**Hand-over after the visit: interrupter for a 7.2 kV contactor**

The customer builds three-phase vacuum contactors for motors, transformers and capacitors. They need a ceramic vacuum interrupter bottle: a sealed single-pole switch whose contacts part in vacuum. Each contactor takes three. They want 20,000 bottles a year.

**Electrical duty**
- 7.2 kV, 50 Hz, 450 A continuous
- Makes 4.5 kA, breaks 4 kA, carries 4.5 kA for 4 s
- Withstands 20 kV for one minute and 40 kV impulse
- At least 60 mm creepage over the outside
- At most 15 W lost at 450 A when new

**Fit**
- Within 62 mm diameter and 120 mm height, contacts closed
- Under 700 g
- The fixed end sits on a copper bar 25 mm wide. The moving end takes a braid lug with an 8.4 mm hole, and the drive rod.
- Both ends take M8 bolts that enter 12 mm and are tightened to 9 N m. Fitters carry ordinary open-ended spanners.

**Drive**
- The contactor opens the contacts by 4 mm and presses them shut with 350 N.
- It can spare 100 N to hold one bottle open.
- A bottle with no drive attached must close and stay closed by itself.
- People will pull the loose moving end by hand. That must not spoil the vacuum.
- The contacts may lose 1.5 mm between them over life.
- 500,000 operations.

**Surroundings**
Indoors, inside an insulating pole housing, at -15 to +40 °C. Terminals may reach 90 °C. Nobody services the bottle: it is unbolted and replaced whole.

---

## What the contactor asks of the bottle

Three demands pull against each other. The moving end needs a thick conductor, a vacuum-tight seal that moves 4 mm half a million times, and protection from a fitter's spanner. All of it must fit in 62 x 120 mm.

The closed load is the contactor's 350 N plus the push of the atmosphere on the moving seal. I want it to run straight down the copper, with none of the spring force in the ceramic. When open, 40 kV stands across 4 mm of vacuum, and metal vapour must not coat the insulator.

## The choices that fix the layout

| Question | Taken | Alternative | Why it loses |
|---|---|---|---|
| Moving seal | Metal bellows | Flat metal diaphragm | From an 18 mm stem to a 45 mm bore the span is 13.5 mm. A 4 mm stroke stretches it by 4%, far past elastic. |
| | | Sliding rubber seal | It lets gas through and cannot survive brazing. |
| Insulator | One ceramic tube, shield on the fixed pole | Two tubes with a floating shield between | Four ceramic seams to keep tight instead of two. |
| End caps | Soft copper, brazed on a thin rim | Low-expansion alloy | It suits the ceramic, but moves the mismatch to the wide joint with the copper stem. |
| Contacts | Plain butt discs | Slotted discs that drive the arc | At 4 kA the arc should stay spread out, so slots add work for little gain. |
| Evacuation | Pumped and sealed in the furnace | Pinched-off tube | One more hole and joint, and a stub to protect. |

## Sizing the bellows from the drive's 100 N

The bellows holds air inside and has vacuum outside, so the atmosphere closes the contacts. At 32 mm outside and 23 mm inside, its mean diameter is 27.5 mm: 594 mm² x 0.101 N/mm² = 60 N. A 40/31 mm bellows would need 100 N before its own stiffness is counted.

I estimate the stiffness at 6.2 N/mm, which gives 60 + 4 x 6.2 = 85 N at full stroke. At 36 mm long, the working stroke squeezes it by 11%. A stop at 6 mm limits that to 17%.

## Building outwards from the gap

- The contacts are 26 mm across and 5 mm thick. They are flat over the middle 12 mm and fall away by 0.3 mm towards rounded rims.
- A vapour shield, 38 mm inside, leaves 6 mm round the moving contact. Its rim is curled inwards to hide the cut edge from the field.
- The shield is 39 mm outside and the ceramic bore 45 mm, a 3 mm gap. A 5 mm wall makes the tube 55 mm across.
- The 68 mm tube length gives the creepage.
- A second shield, a cup on the moving stem, closes the bellows and keeps arc droplets off the folds.

Both stems are 17.9 mm copper. At the moving terminal's end face, the flats, chamfer and countersunk hole leave about 156 mm², so 450 A makes 2.9 A/mm². At 4.5 kA for 4 s, copper of that section warms by about 17 K. The brazed shoulder behind each contact has 122 mm², or 3.7 A/mm² if the contact's spigot carries nothing.

## Keeping a spanner's twist out of 0.1 mm steel

The moving stem has two flats, 13.9 mm across, which take a 14 mm spanner. The same flats slide in a plastic guide with 0.1 mm play. The guide's sleeve is keyed into the steel plate that carries the bellows.

Between its lead-ins the bore is parallel for about 27 mm, so the stem can tilt by 0.1/27, or 0.2°. The contacts are crowned by about 2.5° and therefore still meet within their middle 12 mm, not on their rims. The shoulders where the flats end lie 6 mm from the guide's inner tip. They form the stop.

A groove in the guide lets the bellows breathe. The fixed boss has flats for a 19 mm spanner.

## Closing ceramic to copper in one firing

Copper shrinks about 0.4 mm more than alumina across a 50 mm seam as it cools from brazing. Both cap rims are therefore 1 mm thick, soft, and brazed on edge. The fixed cap is 1.5 mm elsewhere because it holds the bottle on its terminal.

The two ceramic seams start as fine silver foil with dimples that hold each seam 0.3 mm open. The pumping path is narrowest in the 0.15 mm gap round each pilot: π x 48.3 x 0.15 = 23 mm² per seam. Above 780 °C the foil alloys with the copper rim, melts, and the stack settles. Ground pilots on the ceramic centre both caps.

## Materials and processes at 20,000 a year

| Piece | Material | Process | What it asks of the shape |
|---|---|---|---|
| Insulator | Alumina | Press, fire, grind, glaze, metallise | Even wall, grinding stock on lands and pilots |
| Braze rings (2) | Fine silver | Emboss and blank foil | Dimples clear of the edges |
| Caps | Oxygen-free copper | Blank, draw, pierce, face the rim | One sheet thickness, radii; fixed rim bored |
| Stems | Oxygen-free copper | Cold-head, turn, tap, mill flats | Stock on joint faces, hole deeper than its thread |
| Contacts (2) | Copper-chromium | Press, sinter, turn | No undercuts |
| Shields | 304L stainless | Deep-draw, pierce, electropolish | Generous radii |
| Bellows | 316L stainless | Hydroform drawn tube | Short cuffs with flat lips |
| Bellows plate | 304L stainless | Turn, broach the key | Hub and seat in one chucking |
| Guide | PBT-GF30 V0 | Injection-mould, broach the bore | Draft outside, parallel bore |
| Bead | Epoxy | Dispense and cure | Clean faces |

Heading pays on the fixed stem: turned from 44.5 mm bar, about three quarters of the copper would become chips. The stainless pieces are nickel-plated where they are brazed, because the filler does not wet bare stainless.

The getter strip and eight silver-copper braze preforms are bought.

## Stacking from the fixed end up

1. Spot-weld the getter round the foot of the vapour shield.
2. Stack fixed cap, fixed stem, vapour shield and first contact, with a preform in each joint.
3. Add the second contact, moving stem, bellows shield and bellows.
4. Lower the first braze ring and the insulator over them. Add the second ring, moving cap and bellows plate. A weighted plug stands in the guide's place and lines up the flats.
5. Pump down and braze at about 820 °C.
6. Bond the guide into the plate with the stem untwisted, then lay the bead. The plastic never sees the furnace.

## Verdict on each target

| Target | Verdict |
|---|---|
| 62 mm diameter, 120 mm height | Met: 55 mm and 105.3 mm closed (111.3 mm at the stop) |
| Under 700 g | Met: 550 g nominal, 605 g at +10% |
| 60 mm creepage | Met: 68 mm |
| 450 A; 4.5 kA for 4 s | To be tested, for temperature rise and welding |
| Make 4.5 kA, break 4 kA | To be tested |
| 20 kV and 40 kV withstand | To be tested |
| 15 W at 450 A | To be tested; an estimated 60 µΩ gives 12 W |
| Bar, lug and M8 bolts | Met: 22 mm boss, threads 16 mm deep. The drive rod must share the moving end's only thread with the lug; how it does so is still to be agreed with the customer |
| 9 N m tightening | To be tested in the annealed threads; spanner required |
| 4 mm stroke, 350 N | Stroke met, 2 mm short of the stop. 410 N in all is 3.6 MPa over the contacts' 113 mm² flats when they meet squarely; tilted contacts to be tested |
| 100 N to hold open | To be tested; 85 N estimated |
| Closes by itself | Met: 60 N new, about 48 N after 2 mm wear |
| Pulled by hand | Stop at 6 mm; its bond to be tested |
| 1.5 mm wear | Met: 2 mm allowed, which leaves 3.2 mm between the two shields and 6 mm of terminal above the guide |
| 500,000 operations | To be tested |
| -15 to +40 °C, terminals at 90 °C | To be tested; heat and cold take up part of the guide's play |
| Replaced whole | Met: the two M8 terminals are its only fixings |

Four weak spots stay open:

- **A forgotten spanner.** At 9 N m the guide may take only 1.8 N m and leave 7.2 for the bellows. That is 2 x 7200/(π x 23² x 0.1) = 87 MPa of shear, against an estimated yield of 98. The fitting instructions must demand the spanner. A slightly looser guide would leave the bellows all 9 N m, or 108 MPa, so the guide's play must also shrink as far as heat and cold allow.
- **The stop hangs on adhesive.** A pull at the stop pushes the guide outwards, and about 300 mm² of bond resists it. Each 100 N adds 0.33 MPa. If the bond fails its pull test, the plate needs a metal lip over the guide's flange.
- **Soft copper.** Brazing anneals both terminals, so over-tightening will damage threads. The customer has yet to say whether fitters use torque wrenches; without them, both holes need steel thread inserts.
- **Partial shadow.** The vapour shield does not hide the ceramic near the moving end. Insulation after switching life must be proved there, or the two shields reshaped to close that line of sight.

design.py (build123d, millimetres) builds the pieces and their assembly, and ends with product, the parts list, where each made piece names the folder of its shop programs. Its other words: bodies: what moves as one, the first standing still; joins: how the copies of a body hold; joints: a tree, each at 0 in the pose drawn; holds_by: the pair that keeps a setting, or hand, or load; stops: copies that meet at the end of a range; springs: their two ends; order: each copy with the way it comes from, and how far; show: about six seconds of the product at work; set: formed after fitting; part_of: the larger machine; in_place: wound, tied or threaded where it sits; carries: the load of its use; yearly: how many are made in a year; spec: the ratings, loads, sizes and flows of such a product; tools: tool points with their payload; fills: oil, gas, sand, potting or vacuum in a vessel, not drawn.

FILE: design.py
"""Ceramic vacuum interrupter for a 7.2 kV, 450 A contactor, closed, standing on its fixed terminal."""
from math import atan2, radians, tan

from build123d import *


# Terminals: ISO 261 M8 x 1.25, for the bolt of a lug M8 or of a bar; 9 N m at most, with a spanner on that terminal's flats
THREAD_D, THREAD_PITCH, MOUTH_D = 8, 1.25, 8.4
THREAD_DEPTH, DRILL_D, DRILL_DEPTH, DRILL_POINT = 16, 6.8, 20, 140

# Insulator and filler
TUBE_D, TUBE_L, TUBE_CHAMFER, SEAM_W, SEAM_R = 55, 68, 0.5, 0.6, 1.2
TUBE_BORE, PILOT_L, PILOT_PLAY, PILOT_ROOT_R = 45, 2, 0.3, 0.2
FILLER_T = 0.1

# Caps and bellows plate
CAP_D, CAP_R, FIXED_CAP_H, MOVING_CAP_H = 50.5, 3, 8.5, 10
SHOULDER_H, STEP_D, STEP_R, STEP_ROOT_R = 6.5, 41.5, 1.5, 1
FIXED_CAP_T, MOVING_CAP_T, RIM_L = 1.5, 1, 2.5
PLATE_D, PLATE_T = 37, 0.5
HUB_D, HUB_L, SEAT_DEPTH, FLARE_D, FLARE_L = 33.8, 6, 1.4, 33.2, 0.8
TURNED_PLAY, PRESSED_PLAY = 0.1, 0.2  # on the diameter of brazed seats

# Stems; the flats take ISO 691 spanners of 14 and 19
STEM_D, STEM_FLATS, STEM_PROUD, EDGE = 18, 14, 8, 0.3
COLLAR_D, COLLAR_T = 23, 3
BOSS_D, BOSS_PROUD, BOSS_FLATS, BOSS_FLATS_L = 22, 8, 19, 7.5
FLANGE_T, PAD_D, PAD_T = 1.5, 32, 2

# Contacts
CONTACT_D, CONTACT_T, CONTACT_R, CONTACT_BACK_R = 26, 5, 1.5, 1
CROWN_D, CROWN_H, SOCKET_D, SOCKET_DEPTH = 12, 0.3, 12, 2
CONTACT_Z = 31  # height at which the contacts meet
STROKE, MAX_STROKE, WEAR = 4, 6, 2

# Bellows
BELLOWS_D, BELLOWS_BORE, BELLOWS_L, BELLOWS_PLY, BELLOWS_FOLDS = 32, 23, 36, 0.1, 16
LIP_W, LIP_PROUD = 1, 0.3

# Shields and getter
SHIELD_T, SHIELD_D, SHIELD_H, SHIELD_R, CURL_R = 0.5, 39, 36, 3, 1.5
CUP_D, CUP_H, CUP_FLOOR_D, CUP_CONE_H, CUP_R = 37, 12, 32.6, 3, 1
GETTER_W, GETTER_T, GETTER_ARC, GETTER_LIFT = 3, 0.3, 150, 3.5

# Guide and its bead
GUIDE_D, GUIDE_T, GUIDE_CHAMFER = 30.5, 2, 0.3
EJECTOR_D, EJECTOR_CIRCLE, EJECTOR_DEPTH = 4, 24.5, 0.1
SLEEVE_L, SLEEVE_T, LEAD_IN, SINK_DEPTH, DRAFT = 26, 2, 0.5, 1, 0.5
ROUND_PLAY, FLATS_PLAY, GLUE_PLAY = 0.1, 0.1, 0.3
WELL_D, WELL_DEPTH, SLEEVE_ROOT_R, VENT_W, VENT_DEPTH = 26, 0.25, 0.5, 3, 0.6
BEAD_W, BEAD_H, BEAD_R = 1.8, 1.8, 4
BEAD_LAND = 0.5  # poured resin ends level

# Sizes that follow
BOSS_L = BOSS_PROUD + FIXED_CAP_T + FILLER_T
PAD_Z = BOSS_L + FLANGE_T + PAD_T
SHIELD_Z = PAD_Z + FILLER_T
TUBE_Z = BOSS_PROUD + FIXED_CAP_H + FILLER_T
MOVING_CAP_TOP = TUBE_Z + TUBE_L + FILLER_T + MOVING_CAP_H
GUIDE_Z = MOVING_CAP_TOP + FILLER_T + PLATE_T
HEIGHT = GUIDE_Z + GUIDE_T + STEM_PROUD
BELLOWS_TOP = GUIDE_Z - HUB_L + SEAT_DEPTH - FILLER_T
BELLOWS_Z = BELLOWS_TOP - BELLOWS_L
CUP_Z = BELLOWS_Z - FILLER_T - SHIELD_T
MOVING_STEM_Z = CONTACT_Z + CONTACT_T + FILLER_T
FIXED_STEM_L = CONTACT_Z - CONTACT_T - FILLER_T
MOVING_STEM_L = HEIGHT - MOVING_STEM_Z
CUP_SEAT = CUP_Z - FILLER_T - MOVING_STEM_Z
FLATS_L = STEM_PROUD + GUIDE_T + SLEEVE_L + MAX_STROKE
SHANK_D, SHANK_FLATS = STEM_D - ROUND_PLAY, STEM_FLATS - FLATS_PLAY
SPIGOT_D, SPIGOT_L = SOCKET_D - TURNED_PLAY, SOCKET_DEPTH - TURNED_PLAY
FIXED_CAP_HOLE, MOVING_CAP_HOLE, SHIELD_HOLE, SEAT_D = (d + PRESSED_PLAY for d in (BOSS_D, HUB_D, SHANK_D, BELLOWS_D))
FLANGE_D, RIM_BORE = CAP_D - 2 * CAP_R, CAP_D - 2 * MOVING_CAP_T
PILOT_D = RIM_BORE - PILOT_PLAY
RING_D, RING_BORE = TUBE_D - 2 * TUBE_CHAMFER, PILOT_D + 2 * PILOT_ROOT_R
KEY_OVERSIZE = 2 * SLEEVE_T + GLUE_PLAY
FILLERS = {  # outside and bore
    "Flange filler": (FLANGE_D - 2 * EDGE, FIXED_CAP_HOLE),
    "Shield filler": (COLLAR_D - 2 * EDGE, SHIELD_HOLE),
    "Contact filler": (SHANK_D - 2 * EDGE, SOCKET_D),
    "Bellows filler": (BELLOWS_D - PRESSED_PLAY, BELLOWS_D - 2 * LIP_W),
    "Plate filler": (PLATE_D, MOVING_CAP_HOLE),
}

ON_FLOOR = (Align.CENTER, Align.CENTER, Align.MIN)
UP = [0, 0, 1]


def upright(z):
    return Location((0, 0, z))


def upside_down(z):
    return Location((0, 0, z), (180, 0, 0))


def washer(outside, bore, height):
    """A plain ring on z = 0."""
    with BuildPart() as ring:
        with BuildSketch():
            Circle(outside / 2)
            Circle(bore / 2, mode=Mode.SUBTRACT)
        extrude(amount=height)
    return ring.part


def flatted(oversize=0):
    """The section of the guide's bore, larger by oversize."""
    with BuildSketch() as section:
        Circle((STEM_D + oversize) / 2)
        Rectangle(GUIDE_D, STEM_FLATS + oversize, mode=Mode.INTERSECT)
    return section.sketch


def beyond_flats(across):
    """The section that two flats take off a stem."""
    with BuildSketch() as section:
        Rectangle(CAP_D, CAP_D)
        Rectangle(CAP_D, across, mode=Mode.SUBTRACT)
    return section.sketch


def round_form(*corners):
    """A solid of revolution, from its corners (r, z, radius) in rising order."""
    with BuildPart() as form:
        with BuildSketch(Plane.XZ) as section:
            Polygon((0, corners[0][1]), *[(r, z) for r, z, _ in corners], (0, corners[-1][1]), align=None)
            for r, z, radius in corners:
                if radius:
                    fillet(section.vertices().sort_by_distance((r, z, 0))[0], radius)
        revolve(axis=Axis.Z)
    return form.part


def fixed_cap_form(inset):
    r = CAP_D / 2 - inset
    return round_form((r, inset, CAP_R - inset), (r, FIXED_CAP_H, 0))


def moving_cap_form(inset):
    r, step, shoulder = CAP_D / 2 - inset, STEP_D / 2 - inset, MOVING_CAP_H - SHOULDER_H + inset
    return round_form((step, inset, STEP_R - inset), (step, shoulder, STEP_ROOT_R + inset),
                      (r, shoulder, CAP_R - inset), (r, MOVING_CAP_H, 0))


def bellows_shield_form(inset):
    r, floor = CUP_D / 2, CUP_FLOOR_D / 2
    mitre = inset * tan(atan2(CUP_CONE_H, r - floor) / 2)
    knee = CUP_CONE_H + inset * tan(atan2(r - floor, CUP_CONE_H) / 2)
    return round_form((floor - mitre, inset, CUP_R - inset), (r - inset, knee, SHIELD_R - inset), (r - inset, CUP_H, 0))


def vapour_shield_form(inset, uncurled=0):
    r = SHIELD_D / 2 - inset
    return round_form((r, inset, SHIELD_R - inset), (r, SHIELD_H - CURL_R + uncurled, 0))


def drawn_shell(form, thickness, hole):
    """A drawn cup with its pierced floor on z = 0 and its mouth up."""
    outside, inside = form(0), form(thickness)
    with BuildPart() as shell:
        add(outside)
        add(inside, mode=Mode.SUBTRACT)
        Cylinder(hole / 2, thickness, align=ON_FLOOR, mode=Mode.SUBTRACT)
    return shell.part


def terminal_hole():
    """The room of a blind, countersunk M8 hole that runs up from z = 0."""
    point = DRILL_D / 2 / tan(radians(DRILL_POINT / 2))
    with BuildPart() as hole:
        Cylinder(DRILL_D / 2, DRILL_DEPTH, align=ON_FLOOR)
        Cylinder(THREAD_D / 2, THREAD_DEPTH, align=ON_FLOOR)
        Cone(MOUTH_D / 2, 0, MOUTH_D / 2, align=ON_FLOOR)
        with Locations((0, 0, DRILL_DEPTH)):
            Cone(DRILL_D / 2, 0, point, align=ON_FLOOR)
    return hole.part


def make_insulator():
    """Glazed alumina tube; each end has a ground, metallised land and a bare pilot that centres ring and cap."""
    with BuildPart() as tube:
        Cylinder(TUBE_D / 2, TUBE_L, align=ON_FLOOR)
        chamfer(tube.edges().filter_by(GeomType.CIRCLE), TUBE_CHAMFER)
        with Locations((0, 0, TUBE_L / 2)):
            Cylinder(PILOT_D / 2, TUBE_L + 2 * PILOT_L)
        fillet(tube.edges(Select.NEW).filter_by(GeomType.CIRCLE), PILOT_ROOT_R)
        Hole(TUBE_BORE / 2)
        levels = tube.edges().filter_by(GeomType.CIRCLE).group_by(Axis.Z)
        chamfer(levels[0] + levels[-1], EDGE)
    return tube.part


def make_braze_ring():
    """The seam of cap and insulator, as melted. It goes in as dimpled foil that holds the seam open for pumping out."""
    r = CAP_D / 2
    toe, crest = (r + SEAM_W, FILLER_T), (r, FILLER_T + SEAM_W)
    with BuildPart() as ring:
        add(washer(RING_D, RING_BORE, FILLER_T))
        with BuildSketch(Plane.XZ):
            with BuildLine():
                Polyline(crest, (r, FILLER_T), toe)
                RadiusArc(toe, crest, SEAM_R)
            make_face()
        revolve(axis=Axis.Z)
    return ring.part


def make_filler(name):
    """Plain preform in a metal-to-metal braze."""
    return washer(*FILLERS[name], FILLER_T)


def make_fixed_cap():
    """Copper cup; its rim is bored thin, to fit the insulator's pilot and to yield as the braze cools."""
    with BuildPart() as cap:
        add(drawn_shell(fixed_cap_form, FIXED_CAP_T, FIXED_CAP_HOLE))
        with Locations((0, 0, FIXED_CAP_H)):
            Hole(RIM_BORE / 2, RIM_L)
    return cap.part


def make_moving_cap():
    """Two-step copper cup; its hole centres the bellows plate."""
    return drawn_shell(moving_cap_form, MOVING_CAP_T, MOVING_CAP_HOLE)


def make_vapour_shield():
    """Keeps the arc's vapour off the ceramic; its rim is curled in until the cut edge lies out of the field."""
    with BuildPart() as shield:
        add(drawn_shell(vapour_shield_form, SHIELD_T, SHIELD_HOLE))
        with BuildSketch(Plane.XZ), Locations((SHIELD_D / 2 - CURL_R, SHIELD_H - CURL_R)):
            Circle(CURL_R)
            Circle(CURL_R - SHIELD_T, mode=Mode.SUBTRACT)
            Rectangle(CURL_R, CURL_R, align=(Align.MIN, Align.MAX), mode=Mode.SUBTRACT)
        revolve(axis=Axis.Z)
    return shield.part


def make_bellows_shield():
    """Closes the bellows on the stem and keeps droplets off its folds; its cone centres the lower cuff."""
    return drawn_shell(bellows_shield_form, SHIELD_T, SHIELD_HOLE)  # the rim is tumbled round and faces its own pole


def make_bellows_plate():
    """Its outer face lies on z = 0. The hub enters the cap, seats the bellows' upper cuff and keys the guide."""
    with BuildPart() as plate:
        Cylinder(PLATE_D / 2, PLATE_T, align=ON_FLOOR)
        Cylinder(HUB_D / 2, HUB_L, align=ON_FLOOR)
        with Locations((0, 0, HUB_L)):
            Hole(SEAT_D / 2, SEAT_DEPTH)
        with Locations((0, 0, HUB_L - FLARE_L)):  # the flare holds the cuff while the stack still stands on its dimples
            Cone(SEAT_D / 2, FLARE_D / 2, FLARE_L, align=ON_FLOOR, mode=Mode.SUBTRACT)
        extrude(flatted(KEY_OVERSIZE), HUB_L, mode=Mode.SUBTRACT)
    return plate.part


def make_bellows():
    """Air within, vacuum without. Each end is a short cuff of the full diameter, turned in to a flat lip for the braze."""
    with BuildPart() as bellows:
        add(washer(BELLOWS_D, BELLOWS_BORE, BELLOWS_L))  # the room that the folds take
        with Locations((0, 0, 0), (0, 0, BELLOWS_L)):
            Cylinder(BELLOWS_D / 2 - LIP_W, 2 * LIP_PROUD, mode=Mode.SUBTRACT)
    return bellows.part


def make_fixed_stem():
    """Tapped boss with spanner flats, a flange that backs the soft cap's whole floor, a pad for the shield, and the shank."""
    with BuildPart() as stem:
        Cylinder(BOSS_D / 2, BOSS_L, align=ON_FLOOR)
        Cylinder(SHANK_D / 2, FIXED_STEM_L, align=ON_FLOOR)
        with Locations((0, 0, BOSS_L)):
            Cylinder(FLANGE_D / 2, FLANGE_T, align=ON_FLOOR)
            Cylinder(PAD_D / 2, FLANGE_T + PAD_T, align=ON_FLOOR)
        rims = stem.edges().filter_by(GeomType.CIRCLE).sort_by(Axis.Z)
        pad, flange = (ring.sort_by(Axis.Z) for ring in list(rims.group_by(SortBy.RADIUS))[-2:])
        chamfer([rims[0], flange[0], pad[-1], rims[-1]], EDGE)
        extrude(beyond_flats(BOSS_FLATS), BOSS_FLATS_L, mode=Mode.SUBTRACT)
        with Locations((0, 0, FIXED_STEM_L)):
            Hole(SOCKET_D / 2, SOCKET_DEPTH)
        add(terminal_hole(), mode=Mode.SUBTRACT)
    return stem.part


def make_moving_stem():
    """The flats bear in the guide after 0.5 degree of twist; their shoulders meet its tip at the greatest stroke."""
    with BuildPart() as stem:
        Cylinder(SHANK_D / 2, MOVING_STEM_L, align=ON_FLOOR)
        with Locations((0, 0, CUP_SEAT - COLLAR_T)):
            Cylinder(COLLAR_D / 2, COLLAR_T, align=ON_FLOOR)
        rims = stem.edges().filter_by(GeomType.CIRCLE).sort_by(Axis.Z)
        chamfer([rims[0], rims[-1], *rims.group_by(SortBy.RADIUS)[-1]], EDGE)
        extrude(upright(MOVING_STEM_L) * beyond_flats(SHANK_FLATS), -FLATS_L, mode=Mode.SUBTRACT)
        Hole(SOCKET_D / 2, SOCKET_DEPTH)
        add(upside_down(MOVING_STEM_L) * terminal_hole(), mode=Mode.SUBTRACT)
    return stem.part


def make_contact():
    """Butt contact, crowned so that it never lands on its rounded rim; its back lies on z = 0, the spigot below."""
    r = CONTACT_D / 2
    with BuildPart() as contact:
        add(round_form((r, 0, CONTACT_BACK_R), (r, CONTACT_T - CROWN_H, CONTACT_R), (CROWN_D / 2, CONTACT_T, 0)))
        with BuildSketch():
            Circle(SPIGOT_D / 2)
        extrude(amount=-SPIGOT_L)
        chamfer(contact.edges().sort_by(Axis.Z)[0], EDGE)
    return contact.part


def guide_body():
    """Flange on z = 0 and sleeve below it, with a lead-in at each end and no bore yet."""
    with BuildPart() as body:
        Cylinder(GUIDE_D / 2, GUIDE_T, align=ON_FLOOR)
        Cone(WELL_D / 2, WELL_D / 2 - WELL_DEPTH, WELL_DEPTH, align=ON_FLOOR, mode=Mode.SUBTRACT)  # glue well
        extrude(upside_down(WELL_DEPTH) * flatted(2 * SLEEVE_T), WELL_DEPTH + SLEEVE_L, taper=DRAFT)
        well_floor = body.faces().filter_by(Axis.Z).sort_by(Axis.Z)[-2]
        fillet(well_floor.inner_wires().edges(), SLEEVE_ROOT_R)
        for end, lead in ((upright(-SLEEVE_L), LEAD_IN), (upside_down(GUIDE_T), GUIDE_CHAMFER)):
            extrude(end * flatted(2 * lead), SINK_DEPTH, taper=45, mode=Mode.SUBTRACT)
        with Locations((0, 0, GUIDE_T)), PolarLocations(EJECTOR_CIRCLE / 2, 2):
            Hole(EJECTOR_D / 2, EJECTOR_DEPTH)
    return body.part


def guide_bore():
    """The stem's way, and behind it a groove through which the bellows breathes."""
    with BuildSketch() as bore:
        add(flatted())
        with Locations((0, STEM_FLATS / 2)):
            Rectangle(VENT_W, 2 * VENT_DEPTH)
    return bore.sketch


def make_guide():
    """Anti-twist bush with a parallel bore; its sleeve is keyed and bonded in the bellows plate."""
    with BuildPart() as guide:
        add(guide_body())
        extrude(guide_bore(), SLEEVE_L, both=True, mode=Mode.SUBTRACT)
    return guide.part


def make_adhesive_bead():
    """Epoxy fillet between the guide's rim and the bellows plate."""
    r = GUIDE_D / 2
    crest, toe = (r + BEAD_LAND, BEAD_H), (r + BEAD_W, 0)
    with BuildPart() as bead:
        with BuildSketch(Plane.XZ):
            with BuildLine():
                Polyline(crest, (r, BEAD_H), (r, 0), toe)
                RadiusArc(toe, crest, BEAD_R)
            make_face()
        revolve(axis=Axis.Z)
    return bead.part


def make_getter():
    """Coated strip round the vapour shield's foot, out of the arc's sight."""
    with BuildPart() as getter:
        with BuildSketch(Plane.XZ), Locations((SHIELD_D / 2, 0)):
            Rectangle(GETTER_T, GETTER_W, align=Align.MIN)
        revolve(axis=Axis.Z, revolution_arc=GETTER_ARC)
    return getter.part


if __name__ == "__main__":
    contact, braze_ring = make_contact(), make_braze_ring()
    flange_filler, shield_filler, contact_filler, bellows_filler, plate_filler = map(make_filler, FILLERS)
    assembly = Compound(children=[
        upright(BOSS_PROUD) * make_fixed_cap(),  # Fixed cap-1
        upside_down(BOSS_L) * flange_filler,  # Flange filler-1
        upright(0) * make_fixed_stem(),  # Fixed stem-1
        upright(PAD_Z) * shield_filler,  # Shield filler-1
        upright(SHIELD_Z) * make_vapour_shield(),  # Vapour shield-1
        upright(SHIELD_Z + GETTER_LIFT) * make_getter(),  # Getter-1
        upright(FIXED_STEM_L) * contact_filler,  # Contact filler-1
        upright(CONTACT_Z - CONTACT_T) * contact,  # Contact-1
        upside_down(TUBE_Z) * braze_ring,  # Braze ring-1
        upright(TUBE_Z) * make_insulator(),  # Insulator-1
        upright(TUBE_Z + TUBE_L) * braze_ring,  # Braze ring-2
        upside_down(CONTACT_Z + CONTACT_T) * contact,  # Contact-2
        upside_down(MOVING_STEM_Z) * contact_filler,  # Contact filler-2
        upright(MOVING_STEM_Z) * make_moving_stem(),  # Moving stem-1
        upside_down(CUP_Z) * shield_filler,  # Shield filler-2
        upright(CUP_Z) * make_bellows_shield(),  # Bellows shield-1
        upside_down(BELLOWS_Z) * bellows_filler,  # Bellows filler-1
        upright(BELLOWS_Z) * make_bellows(),  # Bellows-1
        upright(BELLOWS_TOP) * bellows_filler,  # Bellows filler-2
        upside_down(MOVING_CAP_TOP) * make_moving_cap(),  # Moving cap-1
        upright(MOVING_CAP_TOP) * plate_filler,  # Plate filler-1
        upside_down(GUIDE_Z) * make_bellows_plate(),  # Bellows plate-1
        upright(GUIDE_Z) * make_guide(),  # Guide-1
        upright(GUIDE_Z) * make_adhesive_bead(),  # Adhesive bead-1
    ])

# All are brazed in one run of the vacuum furnace: (piece, its filler, piece)
BRAZES = [
    ("Fixed cap-1", "Flange filler-1", "Fixed stem-1"),
    ("Fixed stem-1", "Shield filler-1", "Vapour shield-1"),
    ("Fixed stem-1", "Contact filler-1", "Contact-1"),
    ("Fixed cap-1", "Braze ring-1", "Insulator-1"),
    ("Insulator-1", "Braze ring-2", "Moving cap-1"),
    ("Moving cap-1", "Plate filler-1", "Bellows plate-1"),
    ("Bellows plate-1", "Bellows filler-2", "Bellows-1"),
    ("Bellows filler-1", "Bellows shield-1"),
    ("Bellows shield-1", "Shield filler-2", "Moving stem-1"),
    ("Moving stem-1", "Contact filler-2", "Contact-2"),
]

product = {
    "name": "Ceramic vacuum interrupter",
    "yearly": 20000,
    "part_of": "vacuum contactor",
    "pieces": {
        "Insulator": {"folder": "insulator", "material": "ceramic Al2O3", "finish": "white glazed ceramic"},
        "Braze ring": {"folder": "braze_ring", "material": "fine silver", "finish": "silver", "set": True},
        "Fixed cap": {"folder": "fixed_cap", "material": "copper OFHC", "finish": "copper"},
        "Moving cap": {"folder": "moving_cap", "material": "copper OFHC", "finish": "copper"},
        "Fixed stem": {"folder": "fixed_stem", "material": "copper OFHC", "finish": "copper"},
        "Moving stem": {"folder": "moving_stem", "material": "copper OFHC", "finish": "copper"},
        "Contact": {"folder": "contact", "material": "copper-chromium contact", "finish": "copper"},
        "Vapour shield": {"folder": "vapour_shield", "material": "stainless steel 304L", "finish": "stainless steel"},
        "Bellows shield": {"folder": "bellows_shield", "material": "stainless steel 304L", "finish": "stainless steel"},
        "Bellows": {"folder": "bellows", "material": "stainless steel 316L", "finish": "stainless steel"},
        "Bellows plate": {"folder": "bellows_plate", "material": "stainless steel 304L", "finish": "stainless steel"},
        "Guide": {"folder": "guide", "material": "PBT-GF30 V0", "finish": "#e6e0cf plastic"},
        "Adhesive bead": {"folder": "adhesive_bead", "material": "cast epoxy", "finish": "#c58a2a plastic"},
        "Getter": {"bought": "Zr-V-Fe getter strip 3 x 0.3 x 51 on nickel", "material": "nickel alloy 200",
                   "finish": "blackened steel", "grams": 0.3},
        **{name: {"bought": f"AgCu28 braze preform {d:g} x {bore:g} x {FILLER_T}", "material": "silver-copper AgCu28",
                  "finish": "silver"} for name, (d, bore) in FILLERS.items()},
    },
    "bodies": {"envelope": [], "stem": ["Moving stem-1", "Contact filler-2", "Contact-2", "Shield filler-2",
                                        "Bellows shield-1", "Bellows filler-1"]},
    "joins": [
        ["Getter-1", "Vapour shield-1", "weld"],  # spot welds
        *[[*pair, "braze"] for seam in BRAZES for pair in zip(seam, seam[1:])],
        ["Guide-1", "Bellows plate-1", "glue"],  # epoxy paste fills the key's play and cures with the stem untwisted; undrawn
        ["Adhesive bead-1", "Guide-1", "glue"],
        ["Adhesive bead-1", "Bellows plate-1", "glue"],
    ],
    # The contactor stops it at STROKE. Worn contacts close WEAR lower; the range is that of new ones
    "joints": [{"name": "open", "type": "slide", "on": "envelope", "moves": "stem",
                "at": [0, 0, GUIDE_Z], "axis": UP, "range": [0, MAX_STROKE],
                "holds_by": "load"}],  # the air in the bellows shuts it with 60 N; the folds add 6.2 N for each mm of stroke
    "stops": [{"joint": "open", "at": 0, "between": ["Contact-2", "Contact-1"]},
              {"joint": "open", "at": MAX_STROKE, "between": ["Moving stem-1", "Guide-1"]}],
    "springs": [{"copy": "Bellows-1", "from": ["envelope", [0, 0, BELLOWS_TOP]], "to": ["stem", [0, 0, BELLOWS_Z]]}],
    "fills": [{"in": "Insulator-1", "of": "vacuum", "litres": 0.09}],
    "order": [
        {"group": "shield", "steps": [
            {"put": ["Vapour shield-1"]},
            {"put": ["Getter-1"], "from": [1, 4, 0], "travel": 25}]},
        # Stacked in a jig, whose plug of 0.5 kg stands in the guide's place: it lines the flats up and weights the plate down
        {"group": "tube", "steps": [
            {"put": ["Fixed cap-1"]},
            *[{"put": [copy], "from": UP, "travel": 100} for copy in (
                "Flange filler-1", "Fixed stem-1", "Shield filler-1", "@shield", "Contact filler-1", "Contact-1",
                "Contact-2", "Contact filler-2", "Moving stem-1", "Shield filler-2", "Bellows shield-1", "Bellows filler-1",
                "Bellows-1", "Bellows filler-2", "Braze ring-1", "Insulator-1", "Braze ring-2", "Moving cap-1",
                "Plate filler-1", "Bellows plate-1")]]},
        {"put": ["@tube"]},
        {"put": ["Guide-1"], "from": UP, "travel": 40},
        {"put": ["Adhesive bead-1"], "in_place": "poured"},
    ],
    "show": [{"move": {"open": gap}, "seconds": 1} for gap in (STROKE, 0, STROKE, 0, MAX_STROKE, 0)],
    "carries": [{"on": ["Moving stem-1"], "newtons": 350}],  # the contactor's contact spring
    "spec": {
        "size": [TUBE_D, TUBE_D, HEIGHT], "grams": 550,  # nominal, within 10%
        "volts": 7200, "amps": 450, "hz": 50, "bil_kv": 40, "ip": "IP00",
        "ka": 4.5,  # making, and for 4 s; it breaks 4 kA
        "watts_lost": 12, "cooling": "AN",  # the heat runs along the stems into bar and braid
        "mates": [["Moving stem-1", "M8"], ["Fixed stem-1", "M8"]],
        "swap": {"pull": UP, "grip": "Insulator-1", "release": "both M8 terminal bolts", "live": False, "tools": True},
    },
}
